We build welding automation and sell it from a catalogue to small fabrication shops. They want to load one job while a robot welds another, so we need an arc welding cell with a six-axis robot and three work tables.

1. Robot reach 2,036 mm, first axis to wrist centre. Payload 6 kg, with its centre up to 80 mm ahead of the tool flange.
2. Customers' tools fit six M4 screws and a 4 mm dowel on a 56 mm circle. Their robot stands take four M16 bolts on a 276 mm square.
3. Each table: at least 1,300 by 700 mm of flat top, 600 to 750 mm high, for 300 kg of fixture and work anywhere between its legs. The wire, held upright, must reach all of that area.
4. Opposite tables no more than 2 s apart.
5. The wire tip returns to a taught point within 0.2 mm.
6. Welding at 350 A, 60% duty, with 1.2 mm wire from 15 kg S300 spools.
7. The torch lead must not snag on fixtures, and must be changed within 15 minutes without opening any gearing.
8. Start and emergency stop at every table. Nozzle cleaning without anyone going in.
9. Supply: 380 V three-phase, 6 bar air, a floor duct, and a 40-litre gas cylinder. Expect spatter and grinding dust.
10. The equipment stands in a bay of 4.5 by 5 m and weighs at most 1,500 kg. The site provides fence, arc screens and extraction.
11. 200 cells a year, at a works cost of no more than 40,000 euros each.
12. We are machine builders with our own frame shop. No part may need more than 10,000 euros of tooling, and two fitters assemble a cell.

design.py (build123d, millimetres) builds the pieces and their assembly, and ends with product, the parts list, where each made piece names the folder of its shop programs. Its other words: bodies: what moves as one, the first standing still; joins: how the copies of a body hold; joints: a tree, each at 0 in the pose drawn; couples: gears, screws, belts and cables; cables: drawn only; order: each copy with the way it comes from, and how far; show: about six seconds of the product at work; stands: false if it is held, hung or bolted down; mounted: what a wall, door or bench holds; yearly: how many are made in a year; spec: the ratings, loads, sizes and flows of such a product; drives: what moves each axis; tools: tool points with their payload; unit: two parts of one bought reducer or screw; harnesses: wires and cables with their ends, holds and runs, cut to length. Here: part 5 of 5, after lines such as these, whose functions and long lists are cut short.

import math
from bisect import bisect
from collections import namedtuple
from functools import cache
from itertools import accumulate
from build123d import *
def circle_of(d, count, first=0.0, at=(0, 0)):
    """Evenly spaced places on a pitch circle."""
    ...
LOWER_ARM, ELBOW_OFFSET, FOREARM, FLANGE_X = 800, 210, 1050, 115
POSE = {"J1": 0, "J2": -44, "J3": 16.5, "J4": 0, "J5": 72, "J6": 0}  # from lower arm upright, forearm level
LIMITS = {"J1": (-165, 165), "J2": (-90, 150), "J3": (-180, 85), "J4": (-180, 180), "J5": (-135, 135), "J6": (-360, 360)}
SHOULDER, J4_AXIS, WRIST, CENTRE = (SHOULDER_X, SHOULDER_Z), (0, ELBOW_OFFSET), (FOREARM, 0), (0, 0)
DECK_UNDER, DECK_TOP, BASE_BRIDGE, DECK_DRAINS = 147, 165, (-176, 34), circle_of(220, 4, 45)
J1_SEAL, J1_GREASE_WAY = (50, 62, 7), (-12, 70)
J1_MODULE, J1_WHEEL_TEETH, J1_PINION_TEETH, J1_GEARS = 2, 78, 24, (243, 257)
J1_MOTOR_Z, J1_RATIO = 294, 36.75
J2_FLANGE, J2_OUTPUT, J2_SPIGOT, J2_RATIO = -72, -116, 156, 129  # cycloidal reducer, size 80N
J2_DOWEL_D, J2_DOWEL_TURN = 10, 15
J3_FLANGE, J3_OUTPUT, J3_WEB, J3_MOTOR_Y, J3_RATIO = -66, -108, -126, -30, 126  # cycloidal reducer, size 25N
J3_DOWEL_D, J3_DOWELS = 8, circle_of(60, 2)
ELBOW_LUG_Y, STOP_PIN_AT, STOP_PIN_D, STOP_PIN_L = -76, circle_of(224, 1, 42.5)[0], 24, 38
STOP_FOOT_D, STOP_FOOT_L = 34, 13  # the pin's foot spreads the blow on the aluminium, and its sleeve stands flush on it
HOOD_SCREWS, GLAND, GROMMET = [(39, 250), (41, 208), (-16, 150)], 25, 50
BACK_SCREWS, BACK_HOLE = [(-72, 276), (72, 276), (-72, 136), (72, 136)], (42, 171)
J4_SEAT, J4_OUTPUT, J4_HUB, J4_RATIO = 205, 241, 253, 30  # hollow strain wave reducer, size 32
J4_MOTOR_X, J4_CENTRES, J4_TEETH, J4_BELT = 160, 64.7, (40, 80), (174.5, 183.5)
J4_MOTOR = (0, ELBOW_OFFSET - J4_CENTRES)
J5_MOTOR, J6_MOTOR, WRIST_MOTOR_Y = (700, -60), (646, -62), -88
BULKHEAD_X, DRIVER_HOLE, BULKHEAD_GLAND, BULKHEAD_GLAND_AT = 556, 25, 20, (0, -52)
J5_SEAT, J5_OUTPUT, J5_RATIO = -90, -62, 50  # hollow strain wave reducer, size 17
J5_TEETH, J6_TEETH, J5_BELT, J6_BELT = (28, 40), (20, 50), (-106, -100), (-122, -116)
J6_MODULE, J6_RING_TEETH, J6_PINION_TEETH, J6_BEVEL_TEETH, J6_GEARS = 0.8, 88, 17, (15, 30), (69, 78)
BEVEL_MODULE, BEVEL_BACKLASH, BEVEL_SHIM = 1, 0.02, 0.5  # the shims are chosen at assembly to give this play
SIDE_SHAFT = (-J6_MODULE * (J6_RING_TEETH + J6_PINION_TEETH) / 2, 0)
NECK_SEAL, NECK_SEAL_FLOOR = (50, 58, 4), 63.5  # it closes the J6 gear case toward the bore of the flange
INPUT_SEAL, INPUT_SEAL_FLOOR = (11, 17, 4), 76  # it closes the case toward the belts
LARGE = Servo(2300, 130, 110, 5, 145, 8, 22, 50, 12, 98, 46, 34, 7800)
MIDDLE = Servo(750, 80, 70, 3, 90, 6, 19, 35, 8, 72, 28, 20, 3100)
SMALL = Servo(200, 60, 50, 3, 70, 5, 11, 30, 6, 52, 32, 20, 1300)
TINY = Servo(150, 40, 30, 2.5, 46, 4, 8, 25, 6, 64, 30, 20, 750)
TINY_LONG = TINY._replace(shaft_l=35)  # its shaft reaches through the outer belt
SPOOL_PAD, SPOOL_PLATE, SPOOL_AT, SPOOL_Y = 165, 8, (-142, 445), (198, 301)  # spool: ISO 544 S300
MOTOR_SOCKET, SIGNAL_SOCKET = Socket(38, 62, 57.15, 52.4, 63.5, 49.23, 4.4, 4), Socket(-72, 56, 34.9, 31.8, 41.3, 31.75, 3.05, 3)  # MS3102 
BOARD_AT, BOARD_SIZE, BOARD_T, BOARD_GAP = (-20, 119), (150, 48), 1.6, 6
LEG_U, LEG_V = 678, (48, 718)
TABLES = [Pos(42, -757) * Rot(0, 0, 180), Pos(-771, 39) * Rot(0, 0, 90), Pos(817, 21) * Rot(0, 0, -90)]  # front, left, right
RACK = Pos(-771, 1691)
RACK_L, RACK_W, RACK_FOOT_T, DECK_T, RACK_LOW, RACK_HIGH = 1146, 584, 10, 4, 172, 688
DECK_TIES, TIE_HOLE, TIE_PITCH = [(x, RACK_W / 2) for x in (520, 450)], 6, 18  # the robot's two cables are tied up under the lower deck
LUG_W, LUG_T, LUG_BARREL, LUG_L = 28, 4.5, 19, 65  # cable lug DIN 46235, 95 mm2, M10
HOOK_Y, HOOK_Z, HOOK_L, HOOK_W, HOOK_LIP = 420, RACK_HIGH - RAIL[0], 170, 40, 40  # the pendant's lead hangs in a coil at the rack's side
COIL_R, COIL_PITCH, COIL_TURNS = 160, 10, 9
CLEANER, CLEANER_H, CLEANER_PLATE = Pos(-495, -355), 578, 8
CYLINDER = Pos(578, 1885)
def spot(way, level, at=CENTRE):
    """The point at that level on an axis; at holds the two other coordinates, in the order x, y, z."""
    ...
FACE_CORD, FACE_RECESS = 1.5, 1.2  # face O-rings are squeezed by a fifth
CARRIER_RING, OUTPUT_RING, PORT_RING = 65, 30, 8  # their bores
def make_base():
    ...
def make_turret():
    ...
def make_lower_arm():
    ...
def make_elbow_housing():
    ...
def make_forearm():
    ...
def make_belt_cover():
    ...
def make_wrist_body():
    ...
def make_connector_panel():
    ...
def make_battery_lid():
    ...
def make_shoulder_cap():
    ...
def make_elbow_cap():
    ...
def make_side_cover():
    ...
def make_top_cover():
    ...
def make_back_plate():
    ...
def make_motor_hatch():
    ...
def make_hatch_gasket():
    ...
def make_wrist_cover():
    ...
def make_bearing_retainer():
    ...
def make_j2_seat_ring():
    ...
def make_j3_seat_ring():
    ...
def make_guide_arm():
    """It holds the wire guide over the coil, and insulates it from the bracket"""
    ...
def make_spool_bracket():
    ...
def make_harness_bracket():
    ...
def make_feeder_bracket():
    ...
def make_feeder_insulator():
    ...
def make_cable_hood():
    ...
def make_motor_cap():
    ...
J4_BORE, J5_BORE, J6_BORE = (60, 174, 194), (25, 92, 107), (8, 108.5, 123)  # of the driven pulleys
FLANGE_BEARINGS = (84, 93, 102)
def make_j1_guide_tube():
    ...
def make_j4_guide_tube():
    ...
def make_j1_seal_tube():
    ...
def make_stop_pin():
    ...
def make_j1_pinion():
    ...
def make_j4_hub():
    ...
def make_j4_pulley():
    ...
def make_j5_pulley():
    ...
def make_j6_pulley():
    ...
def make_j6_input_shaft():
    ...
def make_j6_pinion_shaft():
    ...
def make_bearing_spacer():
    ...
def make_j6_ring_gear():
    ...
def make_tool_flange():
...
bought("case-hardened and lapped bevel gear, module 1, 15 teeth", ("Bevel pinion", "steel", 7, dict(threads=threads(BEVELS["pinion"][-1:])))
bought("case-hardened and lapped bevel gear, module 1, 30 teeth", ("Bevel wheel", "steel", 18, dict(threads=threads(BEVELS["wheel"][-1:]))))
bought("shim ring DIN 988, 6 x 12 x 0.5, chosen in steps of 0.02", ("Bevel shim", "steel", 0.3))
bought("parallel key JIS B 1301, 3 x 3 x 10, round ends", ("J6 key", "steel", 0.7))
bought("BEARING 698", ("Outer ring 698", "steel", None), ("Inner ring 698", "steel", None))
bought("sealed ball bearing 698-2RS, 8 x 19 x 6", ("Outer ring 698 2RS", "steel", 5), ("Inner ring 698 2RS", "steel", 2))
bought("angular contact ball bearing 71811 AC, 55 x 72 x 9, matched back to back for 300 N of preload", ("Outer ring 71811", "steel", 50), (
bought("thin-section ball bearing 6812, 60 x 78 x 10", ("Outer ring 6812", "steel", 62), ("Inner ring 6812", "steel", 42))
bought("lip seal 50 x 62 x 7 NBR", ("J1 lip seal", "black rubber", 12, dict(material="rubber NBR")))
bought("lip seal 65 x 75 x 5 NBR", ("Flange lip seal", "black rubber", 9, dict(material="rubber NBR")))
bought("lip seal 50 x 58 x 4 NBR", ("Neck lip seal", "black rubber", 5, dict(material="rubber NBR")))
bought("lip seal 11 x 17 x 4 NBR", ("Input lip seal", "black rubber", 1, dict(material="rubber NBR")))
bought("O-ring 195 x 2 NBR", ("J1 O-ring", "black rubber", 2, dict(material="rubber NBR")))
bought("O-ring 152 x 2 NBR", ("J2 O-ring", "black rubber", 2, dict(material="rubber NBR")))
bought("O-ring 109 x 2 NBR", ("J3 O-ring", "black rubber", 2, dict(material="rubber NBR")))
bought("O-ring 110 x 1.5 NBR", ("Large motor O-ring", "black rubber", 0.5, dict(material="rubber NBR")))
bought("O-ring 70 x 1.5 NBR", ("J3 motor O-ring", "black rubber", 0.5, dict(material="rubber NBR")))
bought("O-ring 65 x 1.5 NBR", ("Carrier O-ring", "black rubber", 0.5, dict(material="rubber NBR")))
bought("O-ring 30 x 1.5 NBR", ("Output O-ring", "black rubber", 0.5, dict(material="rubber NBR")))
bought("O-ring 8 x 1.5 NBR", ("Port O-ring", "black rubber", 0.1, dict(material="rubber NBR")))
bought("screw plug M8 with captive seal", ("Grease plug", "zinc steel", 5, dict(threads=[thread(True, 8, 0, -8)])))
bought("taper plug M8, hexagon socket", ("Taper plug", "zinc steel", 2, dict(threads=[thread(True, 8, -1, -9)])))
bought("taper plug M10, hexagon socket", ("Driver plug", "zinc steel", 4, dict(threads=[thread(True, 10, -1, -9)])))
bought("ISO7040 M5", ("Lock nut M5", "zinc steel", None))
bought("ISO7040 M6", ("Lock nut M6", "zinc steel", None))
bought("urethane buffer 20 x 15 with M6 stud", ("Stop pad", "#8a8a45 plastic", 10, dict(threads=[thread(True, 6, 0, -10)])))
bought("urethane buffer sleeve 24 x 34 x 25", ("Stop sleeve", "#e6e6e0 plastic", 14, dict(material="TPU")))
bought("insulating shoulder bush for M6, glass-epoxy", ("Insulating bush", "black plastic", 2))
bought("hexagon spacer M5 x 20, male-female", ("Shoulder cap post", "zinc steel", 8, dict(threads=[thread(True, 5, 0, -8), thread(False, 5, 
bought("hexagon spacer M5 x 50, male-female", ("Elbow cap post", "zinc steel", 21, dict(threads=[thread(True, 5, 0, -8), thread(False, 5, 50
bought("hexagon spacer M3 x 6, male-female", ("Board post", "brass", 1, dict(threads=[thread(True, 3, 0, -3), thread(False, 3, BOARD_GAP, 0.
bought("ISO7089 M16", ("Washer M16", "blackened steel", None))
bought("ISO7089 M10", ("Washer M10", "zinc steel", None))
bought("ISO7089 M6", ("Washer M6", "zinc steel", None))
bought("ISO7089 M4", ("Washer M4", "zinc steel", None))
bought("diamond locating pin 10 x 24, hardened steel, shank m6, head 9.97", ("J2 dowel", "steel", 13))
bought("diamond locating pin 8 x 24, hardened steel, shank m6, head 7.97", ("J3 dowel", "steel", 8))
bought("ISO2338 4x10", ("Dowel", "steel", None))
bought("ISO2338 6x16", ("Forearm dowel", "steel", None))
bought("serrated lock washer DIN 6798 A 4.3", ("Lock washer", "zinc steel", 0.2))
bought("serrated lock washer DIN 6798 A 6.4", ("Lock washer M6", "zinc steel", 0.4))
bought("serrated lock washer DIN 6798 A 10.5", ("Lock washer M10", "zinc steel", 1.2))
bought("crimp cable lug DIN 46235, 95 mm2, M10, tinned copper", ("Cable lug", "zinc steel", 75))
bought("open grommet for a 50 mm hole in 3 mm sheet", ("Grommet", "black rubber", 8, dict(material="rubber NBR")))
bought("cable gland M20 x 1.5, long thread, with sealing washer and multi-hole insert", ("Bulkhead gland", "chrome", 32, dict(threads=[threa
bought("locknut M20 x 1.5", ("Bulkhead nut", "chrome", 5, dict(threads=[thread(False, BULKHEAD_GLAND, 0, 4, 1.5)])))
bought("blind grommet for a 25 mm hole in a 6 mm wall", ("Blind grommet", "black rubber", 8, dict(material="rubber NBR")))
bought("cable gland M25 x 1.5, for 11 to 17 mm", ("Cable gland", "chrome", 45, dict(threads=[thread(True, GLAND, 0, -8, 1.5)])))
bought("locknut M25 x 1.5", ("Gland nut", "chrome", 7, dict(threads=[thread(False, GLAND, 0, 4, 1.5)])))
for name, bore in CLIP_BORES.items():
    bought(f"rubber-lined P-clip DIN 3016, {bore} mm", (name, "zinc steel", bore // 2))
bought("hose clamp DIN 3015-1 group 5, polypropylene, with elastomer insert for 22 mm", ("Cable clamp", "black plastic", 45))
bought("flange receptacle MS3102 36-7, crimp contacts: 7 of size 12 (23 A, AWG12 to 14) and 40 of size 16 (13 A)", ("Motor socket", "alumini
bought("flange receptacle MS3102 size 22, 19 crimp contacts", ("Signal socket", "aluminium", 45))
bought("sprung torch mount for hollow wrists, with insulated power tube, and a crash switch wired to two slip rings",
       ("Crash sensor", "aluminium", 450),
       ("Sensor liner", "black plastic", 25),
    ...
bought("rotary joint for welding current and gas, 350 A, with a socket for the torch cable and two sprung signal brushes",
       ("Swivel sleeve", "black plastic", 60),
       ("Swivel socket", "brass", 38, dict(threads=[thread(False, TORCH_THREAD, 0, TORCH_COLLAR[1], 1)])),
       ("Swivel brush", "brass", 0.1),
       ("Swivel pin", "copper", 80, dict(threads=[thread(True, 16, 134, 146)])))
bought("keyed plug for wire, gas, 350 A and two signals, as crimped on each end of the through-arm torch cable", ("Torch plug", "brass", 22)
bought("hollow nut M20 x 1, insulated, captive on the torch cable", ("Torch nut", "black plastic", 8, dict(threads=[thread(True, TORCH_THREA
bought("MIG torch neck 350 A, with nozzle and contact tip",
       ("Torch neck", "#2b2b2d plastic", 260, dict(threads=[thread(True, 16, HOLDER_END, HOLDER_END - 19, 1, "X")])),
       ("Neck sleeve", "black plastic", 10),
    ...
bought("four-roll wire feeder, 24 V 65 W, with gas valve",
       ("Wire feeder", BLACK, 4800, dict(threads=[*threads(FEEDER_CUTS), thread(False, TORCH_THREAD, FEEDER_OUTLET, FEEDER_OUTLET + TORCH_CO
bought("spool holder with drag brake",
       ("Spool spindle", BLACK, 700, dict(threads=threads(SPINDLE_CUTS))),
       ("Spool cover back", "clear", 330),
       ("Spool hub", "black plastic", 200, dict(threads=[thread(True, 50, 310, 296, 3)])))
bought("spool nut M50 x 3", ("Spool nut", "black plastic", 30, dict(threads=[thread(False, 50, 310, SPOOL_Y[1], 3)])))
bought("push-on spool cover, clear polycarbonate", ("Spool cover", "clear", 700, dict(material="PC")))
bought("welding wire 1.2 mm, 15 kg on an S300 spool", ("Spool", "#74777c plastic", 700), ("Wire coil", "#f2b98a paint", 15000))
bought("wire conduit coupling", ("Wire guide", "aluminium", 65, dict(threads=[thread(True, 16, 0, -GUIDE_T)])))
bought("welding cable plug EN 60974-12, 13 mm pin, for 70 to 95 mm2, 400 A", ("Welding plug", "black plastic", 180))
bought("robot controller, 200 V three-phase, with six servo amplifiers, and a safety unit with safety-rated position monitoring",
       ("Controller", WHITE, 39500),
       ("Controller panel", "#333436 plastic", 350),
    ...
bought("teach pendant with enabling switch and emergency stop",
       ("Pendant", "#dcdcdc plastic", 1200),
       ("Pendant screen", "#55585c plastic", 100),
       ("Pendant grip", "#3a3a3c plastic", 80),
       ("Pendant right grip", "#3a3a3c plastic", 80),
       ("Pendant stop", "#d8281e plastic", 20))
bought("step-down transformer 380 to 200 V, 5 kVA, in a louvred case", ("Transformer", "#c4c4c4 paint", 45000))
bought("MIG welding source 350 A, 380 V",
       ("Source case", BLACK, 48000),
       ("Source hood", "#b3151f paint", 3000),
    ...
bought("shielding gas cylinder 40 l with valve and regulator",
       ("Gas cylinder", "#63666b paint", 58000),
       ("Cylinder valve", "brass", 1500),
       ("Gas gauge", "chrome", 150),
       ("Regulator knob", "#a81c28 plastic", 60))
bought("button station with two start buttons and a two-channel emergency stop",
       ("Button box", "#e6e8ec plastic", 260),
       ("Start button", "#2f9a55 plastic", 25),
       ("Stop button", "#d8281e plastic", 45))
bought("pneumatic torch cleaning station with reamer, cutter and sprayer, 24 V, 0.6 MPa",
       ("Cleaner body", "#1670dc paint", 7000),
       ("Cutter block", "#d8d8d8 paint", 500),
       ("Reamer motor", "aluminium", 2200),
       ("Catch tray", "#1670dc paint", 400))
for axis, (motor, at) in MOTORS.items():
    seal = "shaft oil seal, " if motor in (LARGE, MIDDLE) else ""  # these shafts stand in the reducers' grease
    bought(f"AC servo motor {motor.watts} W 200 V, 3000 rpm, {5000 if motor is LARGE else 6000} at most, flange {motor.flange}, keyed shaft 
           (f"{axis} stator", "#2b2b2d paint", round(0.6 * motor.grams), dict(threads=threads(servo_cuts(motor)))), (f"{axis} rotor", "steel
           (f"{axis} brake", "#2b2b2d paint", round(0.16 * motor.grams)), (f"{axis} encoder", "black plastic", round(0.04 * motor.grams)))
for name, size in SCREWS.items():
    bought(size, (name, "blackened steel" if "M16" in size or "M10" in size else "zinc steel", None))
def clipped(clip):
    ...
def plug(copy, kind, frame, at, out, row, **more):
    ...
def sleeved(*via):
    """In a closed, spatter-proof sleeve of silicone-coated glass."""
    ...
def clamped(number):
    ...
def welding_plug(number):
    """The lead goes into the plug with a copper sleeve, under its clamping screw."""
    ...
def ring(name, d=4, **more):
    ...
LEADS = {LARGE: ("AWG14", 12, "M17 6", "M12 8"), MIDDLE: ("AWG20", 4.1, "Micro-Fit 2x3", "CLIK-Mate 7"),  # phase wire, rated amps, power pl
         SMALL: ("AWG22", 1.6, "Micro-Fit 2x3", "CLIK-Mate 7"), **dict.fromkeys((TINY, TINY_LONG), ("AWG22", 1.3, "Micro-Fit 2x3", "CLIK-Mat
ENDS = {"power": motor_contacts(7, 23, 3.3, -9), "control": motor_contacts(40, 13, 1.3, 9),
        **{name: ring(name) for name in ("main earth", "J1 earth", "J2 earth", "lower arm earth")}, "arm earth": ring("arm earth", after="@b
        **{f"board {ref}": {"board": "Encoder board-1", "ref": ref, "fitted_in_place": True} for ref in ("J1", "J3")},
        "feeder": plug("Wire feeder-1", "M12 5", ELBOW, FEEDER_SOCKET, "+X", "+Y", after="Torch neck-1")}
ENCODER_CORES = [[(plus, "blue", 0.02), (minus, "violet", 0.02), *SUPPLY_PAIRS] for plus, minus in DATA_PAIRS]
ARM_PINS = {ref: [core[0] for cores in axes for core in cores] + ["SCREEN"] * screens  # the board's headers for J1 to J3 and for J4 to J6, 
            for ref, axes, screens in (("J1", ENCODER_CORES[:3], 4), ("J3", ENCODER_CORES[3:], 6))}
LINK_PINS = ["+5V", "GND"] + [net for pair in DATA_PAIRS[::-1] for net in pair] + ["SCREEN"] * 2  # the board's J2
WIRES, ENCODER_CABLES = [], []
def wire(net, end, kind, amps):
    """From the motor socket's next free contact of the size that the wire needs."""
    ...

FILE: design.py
for k, (axis, (motor, at)) in enumerate(MOTORS.items()):
    gauge, amps, *kinds = LEADS[motor]
    for end, kind, mouth in zip(("power", "encoder"), kinds, servo_sockets(motor)):
        more = {"exit": heading(TURRET, "-Y" if axis == "J1" else "-X")} if motor is LARGE else {"after": "@back plate" if axis == "J4" else f"{axis} stator-1"}
        ENDS[f"{axis} {end}"] = plug(f"{axis} stator-1", kind, at, mouth, "+X", "+Z" if motor is LARGE else "+Y", keyed="by the length of its branch and a marker sleeve", **more)
    leads = [(f"{axis} {phase}", f"{gauge} PTFE 600 V {colour}", amps) for phase, colour in zip("UVW", ("red", "white", "black"))]
    leads += [("PE", f"{gauge} PTFE 600 V green-yellow", 0), (f"{axis} brake", "AWG24 PTFE yellow", 0.8 if motor is LARGE else 0.4), ("brake 0 V", "AWG24 PTFE blue", 0.8 if motor is LARGE else 0.4)]
    for pin, (net, kind, load) in enumerate(leads, 1):
        if net == "PE" and motor is LARGE:
            WIRES.append([net, f"{axis} earth.1", f"{axis} power.{pin}", kind, load])
        else:
            wire(net, f"{axis} power.{pin}", kind, load)
    ref, nth = list(ARM_PINS)[k // 3], k % 3
    cores = [[net, str(nth * len(ENCODER_CORES[k]) + pin), str(pin), colour, load] for pin, (net, colour, load) in enumerate(ENCODER_CORES[k], 1)]
    drain = ["SCREEN", str(ARM_PINS[ref].index("SCREEN") + 1 + nth), str(len(cores) + 1), "clear", 0]
    ENCODER_CABLES.append({"kind": "3x2x0.14 screened robot cable, twisted pairs", "d": 4, "from": f"board {ref}", "to": f"{axis} encoder", "cores": [*cores, drain]})
for pin, (net, colour, load) in enumerate([("feed motor +", "brown", 2.7), ("feed motor -", "grey", 2.7), ("gas valve", "violet", 0.3), ("crash switch", "orange", 0.01), ("feeder 0 V", "blue", 0.3)], 1):
    wire(net, f"feeder.{pin}", f"AWG22 PTFE {colour}", load)
wire("PE", "main earth.1", "AWG14 PTFE 600 V green-yellow", 0)
wire("PE", "lower arm earth.1", "AWG20 PTFE 600 V green-yellow", 0)
wire("PE", "arm earth.1", "AWG22 PTFE 600 V green-yellow", 0)
WELD_LEAD, WELD_AMPS = "95 mm2 silicone flex black", 271  # 350 A at 60%


def welding_lead(name, net, start, end, *via):
    return {"name": name, "ends": {"start": start, "end": end}, "runs": [["start", *via, "end"]], "wires": [[net, "start.1", "end.1", WELD_LEAD, WELD_AMPS]]}


def work_lug(number):
    """The lead is crimped into a lug, which is screwed to the bare face of a table's earth boss."""
    at = PLACES["Cable lug"][number - 1]
    return {"on": f"Earth boss-{number + 1}", "drawn": f"Cable lug-{number}", "by": "ring M10", "at": point(at, LUG_L, 0, LUG_BARREL / 2 + 0.5), "out": heading(at, "+X"), "row": heading(at, "+Z"),
            "amps": 400, "mm2": 95}


def earth_strap(name, kind, start, end, *via, **more):
    return {"name": name, "ends": {"start": start, "end": end}, "runs": [["start", *via, "end"]], "wires": [["PE", "start.1", "end.1", f"{kind} green-yellow", 0]], **more}


def pendant_coil():
    """Points round the turns on the hook, from the innermost; the pendant takes them off from the outside."""
    turns = [k / 8 for k in range(8 * COIL_TURNS - 1)]
    return [point(RACK, RACK_W + 45 + COIL_PITCH * turn, *circle_of(2 * COIL_R, 1, -360 * turn, (HOOK_Y, HOOK_Z + 6 - COIL_R))[0]) for turn in turns]


def lead(name, kind, d, amps, start, end, *via, cores=(), **more):
    """A ready-made cable or hose between two units, or from a unit into the floor duct."""
    return {"name": name, "ends": {"start": start, "end": end}, "runs": [["start", *via, "end"]],
            "cables": [{"kind": kind, "d": d, "from": "start", "to": "end", **({"cores": cores} if cores else {"amps": amps} if amps else {})}], **more}


def port(copy, kind, frame, at, out):
    return {"on": copy, "by": kind, "at": point(frame, *at), "out": heading(frame, out)}


def rear(copy, kind, x, z):
    """A socket in the back of a unit on the rack."""
    y = {"Transformer-1": 434, "Controller-1": 560, "Source case-1": 548}[copy]
    return {**port(copy, kind, RACK, (x, y, z), "+Y"), "keyed": "by the turn of its insert"}


def floor_duct(frame, x, y):
    return {"by": "open", "at": point(frame, x, y, 8), "out": heading(frame, "+Z")}


def rack_drop(name, kind, d, amps, copy, socket, x, z, length):
    return lead(name, kind, d, amps, rear(copy, socket, x, z), floor_duct(RACK, x, 740), length, point(RACK, x, 700, z - 50))


def robot_cable(name, kind, d, amps, copy, socket, at, tie, clip, lengths, cores=()):
    """From the controller to a tie under the rack, over the floor, and through a clip up the back of the pedestal: a pull on it reaches neither plug."""
    end = {**port(copy, socket, PANEL, (*at[:2], -20), "-Z"), "exit": heading(FLOOR, "-Z")}
    x, (drop, floor, rise) = tie[0], lengths
    holds = {"rack": {"tie": "Lower deck-1", "at": point(RACK, *tie, RACK_LOW - d / 2), "along": heading(RACK, "-Y")}, "pedestal": clipped(clip)}
    return lead(name, kind, d, amps, rear("Controller-1", socket, x, 800), end, drop, point(RACK, x, 770, 690), point(RACK, x, 760, 150), point(RACK, x, RACK_W, 70), "rack",
                floor, point(RACK, x, 0, 70), point(FLOOR, at[0], 460, d), "pedestal", rise, cores=cores, holds=holds)


def button_lead(number, table, box):
    """From a station's box, along the wing and down the leg into the floor duct."""
    return lead(f"Button lead {number}", "black 8x0.25 control cable", 6, 0.1, port(f"Button box-{number}", "M12 8", box, (78, 0, 14), "+X"),
                floor_duct(table, -66 - LEG_U, LEG_V[1]), 870, *(point(table, -46 - LEG_U, LEG_V[1] + v, z) for v, z in ((70, 615), (0, 530), (0, 150))))


HARNESSES = [
    {"name": "Arm", "after": "J2 seat ring-1", "ends": ENDS, "wires": WIRES, "cables": ENCODER_CABLES,
     "holds": {"base": {"tie": "Base-1", "at": point(BASE, BASE_BRIDGE[0], 0, BASE_BRIDGE[1] + 9), "along": heading(BASE, "+X")},
               **dict(zip(("turret", "crown", "arm foot", "arm head"), map(clipped, TURRET_CLIPS + ARM_CLIPS))),
               "motors": {"at": point(TURRET, 90, 60, 525), "along": heading(TURRET, "-X")},
               "fork": {"at": point(BACK, *BACK_HOLE, -51), "along": heading(BACK, "+Z")},
               "gland": {"by": "Cable gland-1", "at": point(BACK, *BACK_HOLE, -8), "along": heading(BACK, "+Z"), "after": "@back plate"},
               "bulkhead": {"by": "Bulkhead gland-1", "at": point(FORE, BULKHEAD_X - 6, *BULKHEAD_GLAND_AT), "along": heading(FORE, "+X"), "after": "@back plate"}},
     "runs": [sleeved("power", 180, "base"), sleeved("control", 180, "base"), ["board J1", 175, "base"], ["board J3", 175, "base"],
              ["power", 150, "main earth"], ["J1 earth", 75, "base"], ["J2 earth", 75, "base"],
              # J1 twists the harness over the 400 mm from the floor of the base to the crown.
              sleeved("base", 690, point(BASE, -60, 0, 56), point(BASE, 10, 0, 135), point(TURRET, 10, 0, 300), point(TURRET, 14, -6, 430), point(TURRET, 70, -25, 503), "turret", 73, "crown"),
              sleeved("turret", 150, point(TURRET, 160, 0, 525), point(TURRET, 145, 50, 527), "motors"),
              sleeved("motors", 430, point(TURRET, -100, 30, 510), point(TURRET, -140, 0, 400), "J1 power"), ["motors", 385, point(TURRET, -100, 45, 505), point(TURRET, -130, 20, 420), "J1 encoder"],
              sleeved("motors", 270, point(TURRET, 55, 55, 470), point(TURRET, 62, 50, 370), "J2 power"), ["motors", 270, point(TURRET, 55, 70, 470), point(TURRET, 66, 76, 375), "J2 encoder"],
              # Sleeved loops carry the harness over J2 and J3
              sleeved("crown", 520, point(TURRET, 230, 70, 560), point(ARM, 100, 10, -20), "arm foot"),
              sleeved("arm foot", 140, point(ARM, 188, -32, 30), point(ARM, 160, -58, 62), "lower arm earth"),
              sleeved("arm foot", 610, point(ARM, 260, -145, 0), point(ARM, 440, -120, 0), point(ARM, 620, -160, 0), "arm head"),
              sleeved("arm head", 520, point(ELBOW, -20, -30, -110), point(ELBOW, -100, -20, -20), point(ELBOW, -70, 20, 110), "fork", 43, "gland"),
              sleeved("fork", 140, point(ELBOW, 20, 60, 200), "feeder"),
              sleeved("gland", 205, point(ELBOW, 100, 36, 120), "J3 power"), ["gland", 220, point(ELBOW, 110, 36, 120), "J3 encoder"],
              sleeved("gland", 215, point(ELBOW, 125, 0, 186), point(ELBOW, 134, -60, 176), "J4 power"), ["gland", 215, point(ELBOW, 105, 0, 190), point(ELBOW, 112, -62, 186), "J4 encoder"],
              sleeved("gland", 540, point(GEARCASE, 165, 10, -11), point(FORE, 290, 0, -15), point(FORE, 420, -4, -40), "bulkhead"),
              sleeved("bulkhead", 90, "J6 power"), ["bulkhead", 82, "J6 encoder"], ["bulkhead", 125, "arm earth"],
              sleeved("bulkhead", 200, point(FORE, 610, -40, -96), point(FORE, 675, -46, -116), "J5 power"),
              ["bulkhead", 205, point(FORE, 610, -22, -98), point(FORE, 672, -30, -121), "J5 encoder"]]},
    earth_strap("Panel earth", "AWG14 PTFE 600 V", ring("panel bond"), ring("panel earth"), 160, after="J2 seat ring-1"),
    earth_strap("Pedestal earth", "6 mm2 flex", ring("base strap", 6), ring("pedestal strap", 10), 175),
    {"name": "Welding package", "after": "Welding plug-1",
     "ends": {"duct": floor_duct(FLOOR, 0, 10), "plug": welding_plug(1), "gas": port("Wire feeder-1", "fitting", ELBOW, (SUPPLY_X, *SUPPLY_GAS), "+X")},
     "holds": {"well": clipped(LEAD_CLIP), **{f"clamp {number}": clamped(number) for number in (2, 1, 6, 7, 5)}, "fork": {"at": point(ELBOW, -110, 92, 262), "along": heading(ELBOW, (-1, 0.4, -0.4))}},
     "runs": [{"via": ["duct", 1040, "well"], "cover": "ties"},
              sleeved("well", 340, point(TURRET, -14, -26, 400), point(TURRET, -70, -20, 435), point(TURRET, -92, 8, 370), "clamp 2", 28, "clamp 1",
                      620, point(TURRET, -50, -260, 330), point(TURRET, 100, -320, 370), point(ARM, 40, -235, 0), "clamp 6", 495, "clamp 7",
                      790, point(ARM_END, -10, -245, 0), point(ELBOW, 120, -235, 130), point(ELBOW, 205, -130, 280), point(ELBOW, 160, -50, 315), "clamp 5",
                      250, point(ELBOW, -20, 10, 310), "fork"),
              ["fork", 135, "plug"], ["fork", 228, "gas"]],
     "wires": [["weld +", "duct.1", "plug.1", WELD_LEAD, WELD_AMPS]], "cables": [{"kind": "PU hose 6x4", "d": 6, "from": "duct", "to": "gas"}]},
    {"name": "Signal link", "after": "Encoder board-1",
     "ends": {"board": {"board": "Encoder board-1", "ref": "J2"},
              "socket": {"on": "Connector panel-1", "drawn": "Signal socket-1", "by": "M23 19", "at": point(PANEL, *SIGNAL_SOCKET[:2], 14), "out": heading(PANEL, "+Z")}},
     "runs": [{"via": ["socket", 90, "board"], "cover": "twisted"}],
     "wires": [[net, f"socket.{pin}", f"board.{pin}", f"AWG24 PTFE {colour}", 0.6 if pin < 3 else 0.02]
               for pin, (net, colour) in enumerate(zip(LINK_PINS, ["red", "black"] + ["blue", "violet"] * 6 + ["grey"]), 1)]},
    {"name": "Torch cable", "after": "Torch plug-2",  # air-cooled, 350 A at 60% to IEC 60974-7: one jacket round the wire liner, the gas way, the copper braid and the crash switch's pair
     "ends": {end: port(f"Torch plug-{k}", "mould", at, (0, 0, TORCH_TAIL[2]), "+Z") for k, (end, at) in enumerate(zip(("feeder", "torch"), PLACES["Torch plug"]), 1)},
     "runs": [{"via": ["feeder", 1266, point(FORE, 230, 0, 3), point(FORE, 600, 0, 3), point(FORE, 980, 0, 15), point(HAND, 70, 0, 0), "torch"], "cover": "sleeve"}],
     "cables": [{"kind": "black MIG torch hose 14x5", "d": 14, "from": "feeder", "to": "torch",
                 "cores": [["weld +", "1", "1", "black 50 mm2", WELD_AMPS], ["crash switch", "2", "2", "orange 0.25 mm2", 0.01], ["feeder 0 V", "3", "3", "blue 0.25 mm2", 0.01]]}]},
    rack_drop("Transformer mains", "black 4x2.5 mains cable", 9.6, 7.6, "Transformer-1", "M23 6", 250, 275, 460),
    rack_drop("Source mains", "black 4x4 mains cable", 11.5, 20, "Source case-1", "M23 6", 870, 330, 400),
    lead("Controller supply", "black 4x2.5 power cable", 9.6, 14.4, rear("Transformer-1", "M23 6", 390, 440), rear("Controller-1", "M23 6", 390, 800), 570,
         point(RACK, 390, 600, 445), point(RACK, 390, 720, 620)),
    robot_cable("Motor cable", "black 7x2.5 and 36x0.75 motor cable", 22, 12, "Motor socket-1", "M40", MOTOR_SOCKET, DECK_TIES[0], COLUMN_CLIPS[0], (1220, 1975, 575)),
    # Its 5 V pair of 1.5 mm2 loses 0.05 V, and the farthest encoder gets 4.84 V.
    robot_cable("Signal cable", "black 14x0.25 screened cable, twisted pairs", 11, 0.6, "Signal socket-1", "M23 19", SIGNAL_SOCKET, DECK_TIES[1], COLUMN_CLIPS[1], (1220, 1970, 575),
                [[net, str(pin), str(pin), colour, 0.6 if pin < 3 else 0.02] for pin, (net, colour) in enumerate(zip(LINK_PINS, ["red 1.5 mm2", "black 1.5 mm2"] + ["blue", "violet"] * 6 + ["clear"]), 1)]),
    # The pendant's 10 m reach round the far side of every table.
    lead("Pendant lead", "black 12x0.25 screened cable", 8, 0.5, rear("Controller-1", "M23 12", 480, 915), port("Pendant-1", "lead", RACK, (308, 532, 984), "+Y"), 10000,
         point(RACK, 500, 700, 880), point(RACK, 615, 670, 720), *pendant_coil(), point(RACK, 722, 560, 700), point(RACK, 670, 640, 880), point(RACK, 480, 680, 990)),
    lead("Arc interface", "black 12x0.5 screened cable", 10, 3, rear("Controller-1", "M23 12", 550, 890), rear("Source case-1", "M23 12", 870, 620), 555, point(RACK, 710, 740, 750)),
    lead("Gas hose", "black PU hose 8x5", 8, 0, port("Cylinder valve-1", "fitting", CYLINDER, (-122, 0, 1290), "-Z"), rear("Source case-1", "fitting", 1030, 620), 1260,
         point(CYLINDER, -90, 76, 1100), point(CYLINDER, -30, 170, 760), point(RACK, 1250, 600, 590)),
    # These go into the floor duct at the rack, and come up where they are used.
    *(welding_lead(name, net, welding_plug(number), floor_duct(FLOOR, *point(at, 0, 0, 250)[:2]), 400, point(at, 0, -50, 210))
      for name, net, number, at in zip(("Work return", "Welding feed"), ("weld -", "weld +"), (2, 3), SOURCE_PLUGS)),
    rack_drop("Gas feed", "black PU hose 6x4", 6, 0, "Source case-1", "fitting", 950, 330, 465),
    *(welding_lead(f"Work return {number}", "weld -", work_lug(number), floor_duct(FLOOR, *work_lug(number)["at"][:2]), 74) for number in (1, 2, 3)),
    rack_drop("Cell signals", "black 16x0.25 control cable", 8, 0.5, "Controller-1", "M23 19", 200, 800, 870),

    lead("Cleaner lead", "black 8x0.25 control cable", 6, 0.5, port("Cleaner body-1", "lead", CLEANER, (-10, 0, CLEANER_H), "-Z"), floor_duct(CLEANER, -10, 0), 620, after="@cleaner post"),
    lead("Cleaner air", "black PU hose 8x5", 8, 0, port("Cleaner body-1", "fitting", CLEANER, (10, 0, CLEANER_H), "-Z"), floor_duct(CLEANER, 10, 0), 620, after="@cleaner post"),
    *(button_lead(number, table, box) for number, (table, box) in enumerate(zip(TABLES, BUTTONS), 1))]

if __name__ == "__main__":
    assembly = Compound(children=[
        *copies("Base", make_base()),  # Base
        *copies("Turret", make_turret()),  # Turret
        *copies("Lower arm", make_lower_arm()),  # Lower arm
        *copies("Elbow housing", make_elbow_housing()),  # Elbow housing
        *copies("Forearm", make_forearm()),  # Forearm
        *copies("Belt cover", make_belt_cover()),  # Belt cover
        *copies("Wrist body", make_wrist_body()),  # Wrist body
        *copies("Connector panel", make_connector_panel()),  # Connector panel
        *copies("Battery lid", make_battery_lid()),  # Battery lid
        *copies("Shoulder cap", make_shoulder_cap()),  # Shoulder cap
        *copies("Elbow cap", make_elbow_cap()),  # Elbow cap
        *copies("Side cover", make_side_cover()),  # Side cover
        *copies("Top cover", make_top_cover()),  # Top cover
        *copies("Back plate", make_back_plate()),  # Back plate
        *copies("Motor hatch", make_motor_hatch()),  # Motor hatch
        *copies("Hatch gasket", make_hatch_gasket()),  # Hatch gasket
        *copies("Wrist cover", make_wrist_cover()),  # Wrist cover
        *copies("Bearing retainer", make_bearing_retainer()),  # Bearing retainer
        *copies("Spool bracket", make_spool_bracket()),  # Spool bracket
        *copies("Guide arm", make_guide_arm()),  # Guide arm
        *copies("J2 seat ring", make_j2_seat_ring()),  # J2 seat ring
        *copies("J3 seat ring", make_j3_seat_ring()),  # J3 seat ring
        *copies("Harness bracket", make_harness_bracket()),  # Harness bracket
        *copies("Feeder bracket", make_feeder_bracket()),  # Feeder bracket
        *copies("Feeder insulator", make_feeder_insulator()),  # Feeder insulator
        *copies("Cable hood", make_cable_hood()),  # Cable hood
        *copies("Motor cap", make_motor_cap()),  # Motor cap
        *copies("J1 guide tube", make_j1_guide_tube()),  # J1 guide tube
        *copies("J4 guide tube", make_j4_guide_tube()),  # J4 guide tube
        *copies("J1 seal tube", make_j1_seal_tube()),  # J1 seal tube
        *copies("Stop pin", make_stop_pin()),  # Stop pin
        *copies("J1 pinion", make_j1_pinion()),  # J1 pinion
        *copies("J4 hub", make_j4_hub()),  # J4 hub
        *copies("J4 pulley", make_j4_pulley()),  # J4 pulley
        *copies("J5 pulley", make_j5_pulley()),  # J5 pulley
        *copies("J6 pulley", make_j6_pulley()),  # J6 pulley
        *copies("J6 input shaft", make_j6_input_shaft()),  # J6 input shaft
        *copies("J6 pinion shaft", make_j6_pinion_shaft()),  # J6 pinion shaft
        *copies("Bearing spacer", make_bearing_spacer()),  # Bearing spacer
        *copies("J6 ring gear", make_j6_ring_gear()),  # J6 ring gear
        *copies("Tool flange", make_tool_flange()),  # Tool flange
        *copies("Wrist nose", make_wrist_nose()),  # Wrist nose
        *copies("Torch adapter", make_torch_adapter()),  # Torch adapter
        *copies("Stop block", make_stop_block()),  # Stop block
        *copies("Encoder board", make_encoder_board()),  # Encoder board
        *copies("Pedestal foot", make_pedestal_foot()),  # Pedestal foot
        *copies("Pedestal column", make_pedestal_column()),  # Pedestal column
        *copies("Pedestal rib", make_pedestal_rib()),  # Pedestal rib
        *copies("Pedestal top", make_pedestal_top()),  # Pedestal top
        *copies("Table leg", make_table_leg()),  # Table leg
        *copies("Table foot", make_table_foot()),  # Table foot
        *copies("Table long rail", make_table_long_rail()),  # Table long rail
        *copies("Table short rail", make_table_short_rail()),  # Table short rail
        *copies("Table shelf", make_table_shelf()),  # Table shelf
        *copies("Table post", make_table_post()),  # Table post
        *copies("Table wing", make_table_wing()),  # Table wing
        *copies("Button wing", make_button_wing()),  # Button wing
        *copies("Table gusset", make_table_gusset()),  # Table gusset
        *copies("Table top", make_table_top()),  # Table top
        *copies("Earth boss", make_earth_boss()),  # Earth boss
        *copies("Rack leg", make_rack_leg()),  # Rack leg
        *copies("Rack foot", make_rack_foot()),  # Rack foot
        *copies("Rack long rail", make_rack_long_rail()),  # Rack long rail
        *copies("Rack cross rail", make_rack_cross_rail()),  # Rack cross rail
        *copies("Lower deck", make_lower_deck()),  # Lower deck
        *copies("Rack post", make_rack_post()),  # Rack post
        *copies("Rack guard", make_rack_guard()),  # Rack guard
        *copies("Rack top rail", make_rack_top_rail()),  # Rack top rail
        *copies("Upper deck", make_upper_deck()),  # Upper deck
        *copies("Pendant hook", make_pendant_hook()),  # Pendant hook
        *copies("Cleaner foot", make_cleaner_foot()),  # Cleaner foot
        *copies("Cleaner post", make_cleaner_post()),  # Cleaner post
        *copies("Cleaner head", make_cleaner_head()),  # Cleaner head
        *copies("J1 stator", make_stator(LARGE)),  # J1 stator
        *copies("J1 rotor", make_rotor(LARGE)),  # J1 rotor
        *copies("J1 brake", make_brake(LARGE)),  # J1 brake
        *copies("J1 encoder", make_encoder(LARGE)),  # J1 encoder
        *copies("J2 stator", make_stator(LARGE)),  # J2 stator
        *copies("J2 rotor", make_rotor(LARGE)),  # J2 rotor
        *copies("J2 brake", make_brake(LARGE)),  # J2 brake
        *copies("J2 encoder", make_encoder(LARGE)),  # J2 encoder
        *copies("J3 stator", make_stator(MIDDLE)),  # J3 stator
        *copies("J3 rotor", make_rotor(MIDDLE)),  # J3 rotor
        *copies("J3 brake", make_brake(MIDDLE)),  # J3 brake
        *copies("J3 encoder", make_encoder(MIDDLE)),  # J3 encoder
        *copies("J4 stator", make_stator(SMALL)),  # J4 stator
        *copies("J4 rotor", make_rotor(SMALL)),  # J4 rotor
        *copies("J4 brake", make_brake(SMALL)),  # J4 brake
        *copies("J4 encoder", make_encoder(SMALL)),  # J4 encoder
        *copies("J5 stator", make_stator(TINY)),  # J5 stator
        *copies("J5 rotor", make_rotor(TINY)),  # J5 rotor
        *copies("J5 brake", make_brake(TINY)),  # J5 brake
        *copies("J5 encoder", make_encoder(TINY)),  # J5 encoder
        *copies("J6 stator", make_stator(TINY_LONG)),  # J6 stator
        *copies("J6 rotor", make_rotor(TINY_LONG)),  # J6 rotor
        *copies("J6 brake", make_brake(TINY_LONG)),  # J6 brake
        *copies("J6 encoder", make_encoder(TINY_LONG)),  # J6 encoder
        *copies("J1 case", make_reducer_part("J1 case")),  # J1 case
        *copies("J1 carrier", make_reducer_part("J1 carrier")),  # J1 carrier
        *copies("J1 centre gear", make_j1_centre_gear()),  # J1 centre gear
        *copies("J2 case", make_reducer_part("J2 case")),  # J2 case
        *copies("J2 carrier", make_reducer_part("J2 carrier")),  # J2 carrier
        *copies("J2 input gear", make_input_gear(LARGE, 20, 100)),  # J2 input gear
        *copies("J3 case", make_reducer_part("J3 case")),  # J3 case
        *copies("J3 carrier", make_reducer_part("J3 carrier")),  # J3 carrier
        *copies("J3 input gear", make_input_gear(MIDDLE, 14, 66)),  # J3 input gear
        *copies("J4 case", make_reducer_part("J4 case")),  # J4 case
        *copies("J4 output", make_reducer_part("J4 output")),  # J4 output
        *copies("J4 wave generator", make_wave_generator("J4", *J4_BORE)),  # J4 wave generator
        *copies("J5 case", make_reducer_part("J5 case")),  # J5 case
        *copies("J5 output", make_reducer_part("J5 output")),  # J5 output
        *copies("J5 wave generator", make_wave_generator("J5", *J5_BORE)),  # J5 wave generator
        *copies("J4 motor pulley", make_motor_pulley("J4")),  # J4 motor pulley
        *copies("J5 motor pulley", make_motor_pulley("J5")),  # J5 motor pulley
        *copies("J6 motor pulley", make_motor_pulley("J6")),  # J6 motor pulley
        *copies("J4 belt", make_belt(J4_TEETH, (J4_MOTOR, J4_AXIS), 9)),  # J4 belt
        *copies("J5 belt", make_belt(J5_TEETH, (J5_MOTOR, WRIST), 6)),  # J5 belt
        *copies("J6 belt", make_belt(J6_TEETH, (J6_MOTOR, WRIST), 6)),  # J6 belt
        *copies("Bevel pinion", make_bevel("pinion")),  # Bevel pinion
        *copies("Bevel wheel", make_bevel("wheel")),  # Bevel wheel
        *copies("Bevel shim", make_ring(6, 12, BEVEL_SHIM)),  # Bevel shim
        *copies("J6 key", make_key()),  # J6 key
        *copies("Outer ring 698", make_outer_ring("698")),  # Outer ring 698
        *copies("Inner ring 698", make_inner_ring("698")),  # Inner ring 698
        *copies("Outer ring 698 2RS", make_outer_ring("698 2RS")),  # Outer ring 698 2RS
        *copies("Inner ring 698 2RS", make_inner_ring("698 2RS")),  # Inner ring 698 2RS
        *copies("Outer ring 71811", make_outer_ring("71811")),  # Outer ring 71811
        *copies("Inner ring 71811", make_inner_ring("71811")),  # Inner ring 71811
        *copies("Outer ring 6812", make_outer_ring("6812")),  # Outer ring 6812
        *copies("Inner ring 6812", make_inner_ring("6812")),  # Inner ring 6812
        *copies("J1 lip seal", make_lip_seal(*J1_SEAL)),  # J1 lip seal
        *copies("Flange lip seal", make_lip_seal(65, 75, 5)),  # Flange lip seal
        *copies("Neck lip seal", make_lip_seal(*NECK_SEAL)),  # Neck lip seal
        *copies("Input lip seal", make_lip_seal(*INPUT_SEAL)),  # Input lip seal
        *copies("J1 O-ring", make_o_ring(O_RINGS["J1"][0] - 3.6)),  # J1 O-ring
        *copies("J2 O-ring", make_o_ring(O_RINGS["J2"][0] - 3.6)),  # J2 O-ring
        *copies("J3 O-ring", make_o_ring(O_RINGS["J3"][0] - 3.6)),  # J3 O-ring
        *copies("Large motor O-ring", make_o_ring(LARGE.pilot, FACE_CORD)),  # Large motor O-ring
        *copies("J3 motor O-ring", make_o_ring(MIDDLE.pilot, FACE_CORD)),  # J3 motor O-ring
        *copies("Carrier O-ring", make_o_ring(CARRIER_RING, FACE_CORD)),  # Carrier O-ring
        *copies("Output O-ring", make_o_ring(OUTPUT_RING, FACE_CORD)),  # Output O-ring
        *copies("Port O-ring", make_o_ring(PORT_RING, FACE_CORD)),  # Port O-ring
        *copies("Grease plug", make_screw_plug(8)),  # Grease plug
        *copies("Driver plug", make_taper_plug(10)),  # Driver plug
        *copies("Taper plug", make_taper_plug(8)),  # Taper plug
        *copies("Lock nut M5", make_nut(5, 8, 6.2)),  # Lock nut M5
        *copies("Lock nut M6", make_nut(6, 10, 7)),  # Lock nut M6
        *copies("Stop pad", make_stop_pad()),  # Stop pad
        *copies("Stop sleeve", make_ring(STOP_PIN_D - 0.4, STOP_FOOT_D, STOP_PIN_L - STOP_FOOT_L)),  # Stop sleeve
        *copies("Insulating bush", make_insulating_bush()),  # Insulating bush
        *copies("Shoulder cap post", make_hex_post(5, 20, 8)),  # Shoulder cap post
        *copies("Elbow cap post", make_hex_post(5, 50, 8)),  # Elbow cap post
        *copies("Board post", make_hex_post(3, BOARD_GAP, 3)),  # Board post
        *copies("Washer M16", make_ring(*WASHERS[16])),  # Washer M16
        *copies("Washer M10", make_ring(*WASHERS[10])),  # Washer M10
        *copies("Washer M6", make_ring(*WASHERS[6])),  # Washer M6
        *copies("Washer M4", make_ring(*WASHERS[4])),  # Washer M4
        *copies("J2 dowel", make_diamond_pin(J2_DOWEL_D)),  # J2 dowel
        *copies("J3 dowel", make_diamond_pin(J3_DOWEL_D)),  # J3 dowel
        *copies("Dowel", make_dowel(4, 10)),  # Dowel
        *copies("Forearm dowel", make_dowel(6, 16)),  # Forearm dowel
        *copies("Lock washer", make_ring(*LOCK_WASHERS[4])),  # Lock washer
        *copies("Lock washer M6", make_ring(*LOCK_WASHERS[6])),  # Lock washer M6
        *copies("Lock washer M10", make_ring(*LOCK_WASHERS[10])),  # Lock washer M10
        *copies("Cable lug", make_cable_lug()),  # Cable lug
        *copies("Grommet", make_grommet()),  # Grommet
        *copies("Bulkhead gland", make_cable_gland(BULKHEAD_GLAND)),  # Bulkhead gland
        *copies("Bulkhead nut", make_gland_nut(BULKHEAD_GLAND)),  # Bulkhead nut
        *copies("Blind grommet", make_blind_grommet()),  # Blind grommet
        *copies("Cable gland", make_cable_gland(GLAND)),  # Cable gland
        *copies("Gland nut", make_gland_nut(GLAND)),  # Gland nut
        *copies("Harness clip", make_clip("Harness clip")),  # Harness clip
        *copies("Trunk clip", make_clip("Trunk clip")),  # Trunk clip
        *copies("Lead clip", make_clip("Lead clip")),  # Lead clip
        *copies("Signal clip", make_clip("Signal clip")),  # Signal clip
        *copies("Cable clamp", make_cable_clamp()),  # Cable clamp
        *copies("Motor socket", make_socket(MOTOR_SOCKET)),  # Motor socket
        *copies("Signal socket", make_socket(SIGNAL_SOCKET)),  # Signal socket
        *copies("Crash sensor", make_crash_sensor()),  # Crash sensor
        *copies("Sensor liner", make_sensor_liner()),  # Sensor liner
        *copies("Power tube", make_power_tube()),  # Power tube
        *copies("Inner slip ring", make_slip_ring("Inner")),  # Inner slip ring
        *copies("Outer slip ring", make_slip_ring("Outer")),  # Outer slip ring
        *copies("Torch boot", make_torch_boot()),  # Torch boot
        *copies("Torch holder", make_torch_holder()),  # Torch holder
        *copies("Swivel sleeve", make_swivel_sleeve()),  # Swivel sleeve
        *copies("Swivel socket", make_swivel_socket()),  # Swivel socket
        *copies("Swivel brush", make_swivel_brush()),  # Swivel brush
        *copies("Swivel pin", make_swivel_pin()),  # Swivel pin
        *copies("Torch plug", make_torch_plug()),  # Torch plug
        *copies("Torch nut", make_torch_nut()),  # Torch nut
        *copies("Torch neck", make_torch_neck()),  # Torch neck
        *copies("Neck sleeve", make_neck_sleeve()),  # Neck sleeve
        *copies("Nozzle seat", make_nozzle_seat()),  # Nozzle seat
        *copies("Nozzle insulator", make_nozzle_insulator()),  # Nozzle insulator
        *copies("Gas nozzle", make_gas_nozzle()),  # Gas nozzle
        *copies("Contact tip", make_contact_tip()),  # Contact tip
        *copies("Wire feeder", make_wire_feeder()),  # Wire feeder
        *copies("Spool spindle", make_spool_spindle()),  # Spool spindle
        *copies("Spool cover back", make_spool_cover_back()),  # Spool cover back
        *copies("Spool hub", make_spool_hub()),  # Spool hub
        *copies("Spool nut", make_spool_nut()),  # Spool nut
        *copies("Spool cover", make_spool_cover()),  # Spool cover
        *copies("Spool", make_spool()),  # Spool
        *copies("Wire coil", make_wire_coil()),  # Wire coil
        *copies("Wire guide", make_wire_guide()),  # Wire guide
        *copies("Controller", make_controller()),  # Controller
        *copies("Controller panel", make_controller_panel()),  # Controller panel
        *copies("Hour meter", make_hour_meter()),  # Hour meter
        *copies("Breaker", make_breaker()),  # Breaker
        *copies("Switch collar", make_ring(28, 68, 8)),  # Switch collar
        *copies("Main stop", make_button(40, 36)),  # Main stop
        *copies("Pendant", make_pendant()),  # Pendant
        *copies("Pendant screen", make_pendant_screen()),  # Pendant screen
        *copies("Pendant grip", make_pendant_grip(-1)),  # Pendant grip
        *copies("Pendant right grip", make_pendant_grip(1)),  # Pendant right grip
        *copies("Pendant stop", make_button(34, 26)),  # Pendant stop
        *copies("Transformer", make_transformer()),  # Transformer
        *copies("Source case", make_source_case()),  # Source case
        *copies("Source hood", make_source_hood()),  # Source hood
        *copies("Source panel", make_source_panel()),  # Source panel
        *copies("Source terminal", make_source_terminal()),  # Source terminal
        *copies("Terminal flap", make_terminal_flap()),  # Terminal flap
        *copies("Welding plug", make_welding_plug()),  # Welding plug
        *copies("Lifting eye", make_lifting_eye()),  # Lifting eye
        *copies("Gas cylinder", make_gas_cylinder()),  # Gas cylinder
        *copies("Cylinder valve", make_cylinder_valve()),  # Cylinder valve
        *copies("Gas gauge", make_gas_gauge()),  # Gas gauge
        *copies("Regulator knob", make_regulator_knob()),  # Regulator knob
        *copies("Button box", make_button_box()),  # Button box
        *copies("Start button", make_button(26, 12)),  # Start button
        *copies("Stop button", make_button(40, 30)),  # Stop button
        *copies("Cleaner body", make_cleaner_body()),  # Cleaner body
        *copies("Cutter block", make_cutter_block()),  # Cutter block
        *copies("Reamer motor", make_reamer_motor()),  # Reamer motor
        *copies("Catch tray", make_catch_tray()),  # Catch tray
        *copies("Button screw M4x10", make_screw("ISO7380 M4x10")),  # Button screw M4x10
        *copies("Button screw M4x12", make_screw("ISO7380 M4x12")),  # Button screw M4x12
        *copies("Button screw M4x14", make_screw("ISO7380 M4x14")),  # Button screw M4x14
        *copies("Button screw M4x6", make_screw("ISO7380 M4x6")),  # Button screw M4x6
        *copies("Button screw M4x8", make_screw("ISO7380 M4x8")),  # Button screw M4x8
        *copies("Button screw M5x10", make_screw("ISO7380 M5x10")),  # Button screw M5x10
        *copies("Button screw M5x8", make_screw("ISO7380 M5x8")),  # Button screw M5x8
        *copies("Cap screw M10x20", make_screw("ISO4762 M10x20")),  # Cap screw M10x20
        *copies("Cap screw M10x35", make_screw("ISO4762 M10x35")),  # Cap screw M10x35
        *copies("Cap screw M10x40", make_screw("ISO4762 M10x40")),  # Cap screw M10x40
        *copies("Cap screw M12x25", make_screw("ISO4762 M12x25")),  # Cap screw M12x25
        *copies("Cap screw M12x35", make_screw("ISO4762 M12x35")),  # Cap screw M12x35
        *copies("Cap screw M12x45", make_screw("ISO4762 M12x45")),  # Cap screw M12x45
        *copies("Cap screw M16x30", make_screw("ISO4762 M16x30")),  # Cap screw M16x30
        *copies("Cap screw M16x35", make_screw("ISO4762 M16x35")),  # Cap screw M16x35
        *copies("Cap screw M3x12", make_screw("ISO4762 M3x12")),  # Cap screw M3x12
        *copies("Cap screw M3x20", make_screw("ISO4762 M3x20")),  # Cap screw M3x20
        *copies("Cap screw M3x6", make_screw("ISO4762 M3x6")),  # Cap screw M3x6
        *copies("Cap screw M3x8", make_screw("ISO4762 M3x8")),  # Cap screw M3x8
        *copies("Cap screw M4x20", make_screw("ISO4762 M4x20")),  # Cap screw M4x20
        *copies("Cap screw M4x35", make_screw("ISO4762 M4x35")),  # Cap screw M4x35
        *copies("Cap screw M4x8", make_screw("ISO4762 M4x8")),  # Cap screw M4x8
        *copies("Cap screw M5x12", make_screw("ISO4762 M5x12")),  # Cap screw M5x12
        *copies("Cap screw M5x25", make_screw("ISO4762 M5x25")),  # Cap screw M5x25
        *copies("Cap screw M5x40", make_screw("ISO4762 M5x40")),  # Cap screw M5x40
        *copies("Cap screw M6x12", make_screw("ISO4762 M6x12")),  # Cap screw M6x12
        *copies("Cap screw M6x16", make_screw("ISO4762 M6x16")),  # Cap screw M6x16
        *copies("Cap screw M6x20", make_screw("ISO4762 M6x20")),  # Cap screw M6x20
        *copies("Cap screw M6x25", make_screw("ISO4762 M6x25")),  # Cap screw M6x25
        *copies("Cap screw M6x30", make_screw("ISO4762 M6x30")),  # Cap screw M6x30
        *copies("Cap screw M6x50", make_screw("ISO4762 M6x50")),  # Cap screw M6x50
        *copies("Cap screw M6x55", make_screw("ISO4762 M6x55")),  # Cap screw M6x55
        *copies("Cap screw M8x16", make_screw("ISO4762 M8x16")),  # Cap screw M8x16
        *copies("Cap screw M8x25", make_screw("ISO4762 M8x25")),  # Cap screw M8x25
        *copies("Cap screw M8x35", make_screw("ISO4762 M8x35")),  # Cap screw M8x35
        *copies("Set screw M3x4", make_screw("ISO4026 M3x4")),  # Set screw M3x4
        *copies("Set screw M3x5", make_screw("ISO4026 M3x5")),  # Set screw M3x5
        *copies("Set screw M4x10", make_screw("ISO4026 M4x10")),  # Set screw M4x10
        *copies("Set screw M4x4", make_screw("ISO4026 M4x4")),  # Set screw M4x4
        *copies("Set screw M4x5", make_screw("ISO4026 M4x5")),  # Set screw M4x5
        *copies("Set screw M4x6", make_screw("ISO4026 M4x6")),  # Set screw M4x6
        *copies("Set screw M6x20", make_screw("ISO4026 M6x20")),  # Set screw M6x20
        *copies("Set screw M6x6", make_screw("ISO4026 M6x6")),  # Set screw M6x6
    ])


def hinge(name, fixed, moving, frame, way, at=(0, 0, 0), **more):
    travel = {"range": [end - POSE[name] for end in LIMITS[name]]} if name in LIMITS else {}
    return {"name": name, "type": "hinge", "on": fixed, "moves": moving, "at": point(frame, *at), "axis": heading(frame, way), **travel, **more}


def drive(axis, rated, peak, speed, **more):
    return {"joint": axis, "by": [f"{axis} stator-1", f"{axis} rotor-1"], "rated": rated, "peak": peak, "speed": speed, "brake": True, **more}


def move(seconds, *angles):
    return {"move": {axis: angle - POSE[axis] for axis, angle in zip(POSE, angles)}, "seconds": seconds}


def seam(*poses):
    return [{**move(0.4, *angles), "steady": True} for angles in poses]


WIRE_START = spot("Y", sum(SPOOL_Y) / 2, circle_of(295, 1, 197, SPOOL_AT)[0])  # where the wire leaves the full coil

product = {
    "name": "Three-table arc welding cell with a six-axis hollow-wrist robot",
    "yearly": 200,

    "pieces": PIECES,
    "bodies": BODIES,
    "joins": JOINS,
    # The ranges are the controller's, which also keeps the arm off the tables. J1, J2 and J3 meet urethane buffers 1 to 3 degrees beyond each end.
    "joints": [
        hinge("J1", "cell", "turret", BASE, "+Z", (0, 0, 203)),
        hinge("J2", "turret", "lower arm", ARM, "+Y", (0, -86, 0)),
        hinge("J3", "lower arm", "elbow", ELBOW, "+Y", (0, -75, 0)),
        hinge("J4", "elbow", "forearm", FORE, "+X", (225, 0, 0)),
        hinge("J5", "forearm", "wrist", HAND, "+Y", (0, -76, 0)),
        hinge("J6", "wrist", "flange", HAND, "+X", (FLANGE_BEARINGS[1], 0, 0)),
        hinge("J1 gear", "turret", "J1 gear", TURRET, "+Z", (0, 0, 230)),
        hinge("J1 rotor", "turret", "J1 rotor", MOTORS["J1"][1], "-Z"),
        hinge("J2 rotor", "turret", "J2 rotor", MOTORS["J2"][1], "-Z"),
        hinge("J3 rotor", "elbow", "J3 rotor", MOTORS["J3"][1], "-Z"),
        hinge("J4 input", "elbow", "J4 input", GEARCASE, "+X", (J4_SEAT, 0, 0)),
        hinge("J4 rotor", "elbow", "J4 rotor", MOTORS["J4"][1], "+Z"),
        hinge("J5 input", "forearm", "J5 input", FORE_END, "+Y", (0, J5_SEAT, 0)),
        hinge("J5 rotor", "forearm", "J5 rotor", MOTORS["J5"][1], "-Z"),
        hinge("J6 pinion", "wrist", "J6 pinion", HAND, "+X", (40, *SIDE_SHAFT)),
        hinge("J6 input", "wrist", "J6 input", HAND, "+Y", (0, -86, 0)),
        hinge("J6 rotor", "forearm", "J6 rotor", MOTORS["J6"][1], "-Z"),
        hinge("spool", "turret", "spool", spool_at, "+Z", (0, 0, 250), holds_by=["Spool spindle-1", "Spool hub-1"])],
    "couples": [
        {"follows": "J1 gear", "drive": "J1", "ratio": -J1_RATIO, "between": ["J1 centre gear-1", "J1 carrier-1"], "unit": True},
        {"follows": "J1 rotor", "drive": "J1 gear", "ratio": -J1_WHEEL_TEETH / J1_PINION_TEETH, "between": ["J1 pinion-1", "J1 centre gear-1"]},
        {"follows": "J2 rotor", "drive": "J2", "ratio": J2_RATIO, "between": ["J2 input gear-1", "J2 carrier-1"], "unit": True},
        {"follows": "J3 rotor", "drive": "J3", "ratio": -J3_RATIO, "between": ["J3 input gear-1", "J3 carrier-1"], "unit": True},
        {"follows": "J4 input", "drive": "J4", "ratio": -J4_RATIO, "between": ["J4 wave generator-1", "J4 output-1"], "unit": True},
        {"follows": "J4 rotor", "drive": "J4 input", "between": ["J4 motor pulley-1", "J4 pulley-1"], "belt": "J4 belt-1"},
        {"follows": "J5 input", "drive": "J5", "ratio": -J5_RATIO, "between": ["J5 wave generator-1", "J5 output-1"], "unit": True},
        {"follows": "J5 rotor", "drive": "J5 input", "between": ["J5 motor pulley-1", "J5 pulley-1"], "belt": "J5 belt-1"},
        {"follows": "J6 pinion", "drive": "J6", "ratio": -J6_RING_TEETH / J6_PINION_TEETH, "between": ["J6 pinion shaft-1", "J6 ring gear-1"]},
        {"follows": "J6 input", "drive": "J6 pinion", "ratio": J6_BEVEL_TEETH[1] / J6_BEVEL_TEETH[0], "between": ["Bevel pinion-1", "Bevel wheel-1"]},
        # This belt passes J5, so J5 turns the J6 rotor too, by the ratio of the pulleys
        {"follows": "J6 rotor", "drive": "J6 input", "between": ["J6 motor pulley-1", "J6 pulley-1"], "belt": "J6 belt-1"}],
    # No rating is above the reducer's, or above 0.8 x ratio x motor torque (7.2, 7.2, 2.4, 0.64, 0.48 and 0.48 N m; three times that at peak).
    # At the top speeds the motors turn 4,180, 4,515, 4,620, 4,300, 5,120 and 2,800 rpm; above 3,000 their lasting torque falls with the speed.
    "drives": [drive("J1", 490, 1225, 210), drive("J2", 740, 1960, 210), drive("J3", 240, 612, 220),
               drive("J4", 30, 86, 430), drive("J5", 21, 44, 430), drive("J6", 9, 18, 650, **{"with": "J5"})],
    "tools": [{"on": "Tool flange-1", "at": point(TOOL, FLANGE_X, 0, 0), "payload_kg": 6}],
    # Rail             Source                    Current       Feeds
    # 380 V 3-phase    site, by the floor duct   7.6 A, 20 A   transformer (Transformer mains), welding source (Source mains)
    # 200 V 3-phase    transformer, 5 kVA        14.4 A        controller (Controller supply): breaker, contactors, six amplifiers
    # 24 V brakes      controller                3.2 A         six brakes, each on an output of its own
    # 5 V encoders     controller                0.6 A         Signal socket, Signal link, Encoder board
    # 3.6 V back-up    cell on the board         under 1 mA    the encoders' turn counters, while the 5 V is off
    # 24 V feeder      welding source            3 A           feed motor and gas valve: Arc interface, controller, Motor cable, harness Arm
    # 15 to 32 V arc   welding source            350 A at 60%  Welding feed, duct, Welding package, feeder, Torch cable, swivel, power tube, tip;
    #                                                          back by the work, the bare table top, the frame, its earth boss and lug, and the Work returns
    #
    # Load             Driver or input           Rated / peak  Way
    # J1, J2 motors    amplifiers 1 and 2        12 / 36 A     Motor socket (23 A contacts), harness Arm, AWG14
    # J3 motor         amplifier 3               4.1 / 12 A    Motor socket, harness Arm, AWG20
    # J4 motor         amplifier 4               1.6 / 5 A     Motor socket, harness Arm, AWG22
    # J5, J6 motors    amplifiers 5 and 6        1.3 / 4 A     Motor socket, harness Arm, AWG22
    # brakes           brake outputs 1 to 6      0.8 or 0.4 A  two AWG24 wires in each motor's plug
    # encoders         serial inputs 1 to 6      0.1 A         Encoder board, one cable each of three twisted pairs, its screen earthed at both ends
    # crash switch     stop input                10 mA         slip rings, swivel brushes, Torch cable, feeder, harness Arm
    # start buttons    two inputs a table        10 mA         Button leads, duct, Cell signals
    # torch cleaner    two outputs, two inputs   0.5 A         Cleaner lead, duct, Cell signals; 6 bar from the site by Cleaner air
    # emergency stops  safety unit, 2 channels   0.1 A         three tables (Button leads, duct, Cell signals), controller and pendant in series: they open the contactors, and the brakes fall in
    # Protective earth: Motor cable, main earth on the base; from there to the panel, the J1 and J2 motors and the pedestal. The other motors, the lower arm and the forearm have contacts of their own.
    # Motor cable and Signal cable join the controller to the sockets in the base. Fans and breakers are inside the controller and the source;
    # the site fuses the mains leads at 10 A and 20 A. Gas goes by the Gas hose to the source, and on by the Gas feed and the Welding package.
    # The floor duct belongs to the site, so what runs in it is drawn as far as its mouths
    #
    # The welding wire from the coil to its guide, and the conduit that takes it on to the feeder.
    # The conduit is 1,900 long: with bends of 150 radius the seams take 1,450 of it, and the full reach over the tables 1,840.
    "cables": [{"d": 1.2, "finish": "copper", "through": [
        ["turret", point(TURRET, *WIRE_START), heading(TURRET, (-0.29, 0, 0.96))], ["turret", point(GUIDE, 0, 0, -6), heading(GUIDE, "+Z")]]},
               {"d": 10, "finish": "black rubber", "through": [
        ["turret", point(GUIDE, 0, 0, GUIDE_TOP), heading(GUIDE, "+Z")], ["lower arm", point(TURRET, -1045, 340, 515), heading(TURRET, (-0.9, 0.5, -0.15))],
        ["lower arm", point(TURRET, -1295, 335, 495), heading(TURRET, (-0.85, -0.45, 0.4))], ["lower arm", point(TURRET, -1310, 145, 810), heading(TURRET, (0.75, -0.25, 0.65))],
        ["elbow", point(GEARCASE, FEEDER_INLET, 0, 0), heading(ELBOW, "+X")]]}],
    "harnesses": HARNESSES,
    "order": ORDER[0],
    "show": [move(1.1, -114, 6, 28, 29, 50, -13), move(0.4, -114, 17, 36.5, 29, 36, -13),
             *seam((-99, 10.3, 43.2, 15, 27, -8), (-81, 10.3, 43.2, -15, 27, 8), (-66, 17, 36.5, -29, 36, 13)),
             move(0.8, 0, -12, 30, -90, 70, 180), move(0.8, 67, 8, 26, 29, 50, -12), move(0.4, 67, 19.8, 33, 29, 37, -12),
             *seam((81, 13.3, 39.5, 15, 28, -8), (99, 13.3, 39.5, -15, 28, 8), (113, 19.8, 33, -29, 37, 12)),
             move(1.2, *POSE.values())],
    "stands": False,
    # Pedestal, tables and cleaner post take floor anchors. The rack only stands, and so does the cylinder, which needs the site's chain
    "mounted": ["Pedestal foot-1", "Cleaner foot-1", "Gas cylinder-1"] + [name for name in BODIES["cell"] if name.startswith(("Table foot", "Rack foot"))],
    "spec": {"grams": 1300000, "volts": 380, "mates": [["Tool flange-1", "PCD 56"], ["Base-1", "holes 276"]],
             "flows": [{"of": "argon", "bar": 0.2, "in": point(HAND, SWIVEL_FLOOR - TORCH_TAIL[2] + 2, 0, 0), "out": point(NOZZLE, 130, 6.5, 0), "bore": 2}]},
}
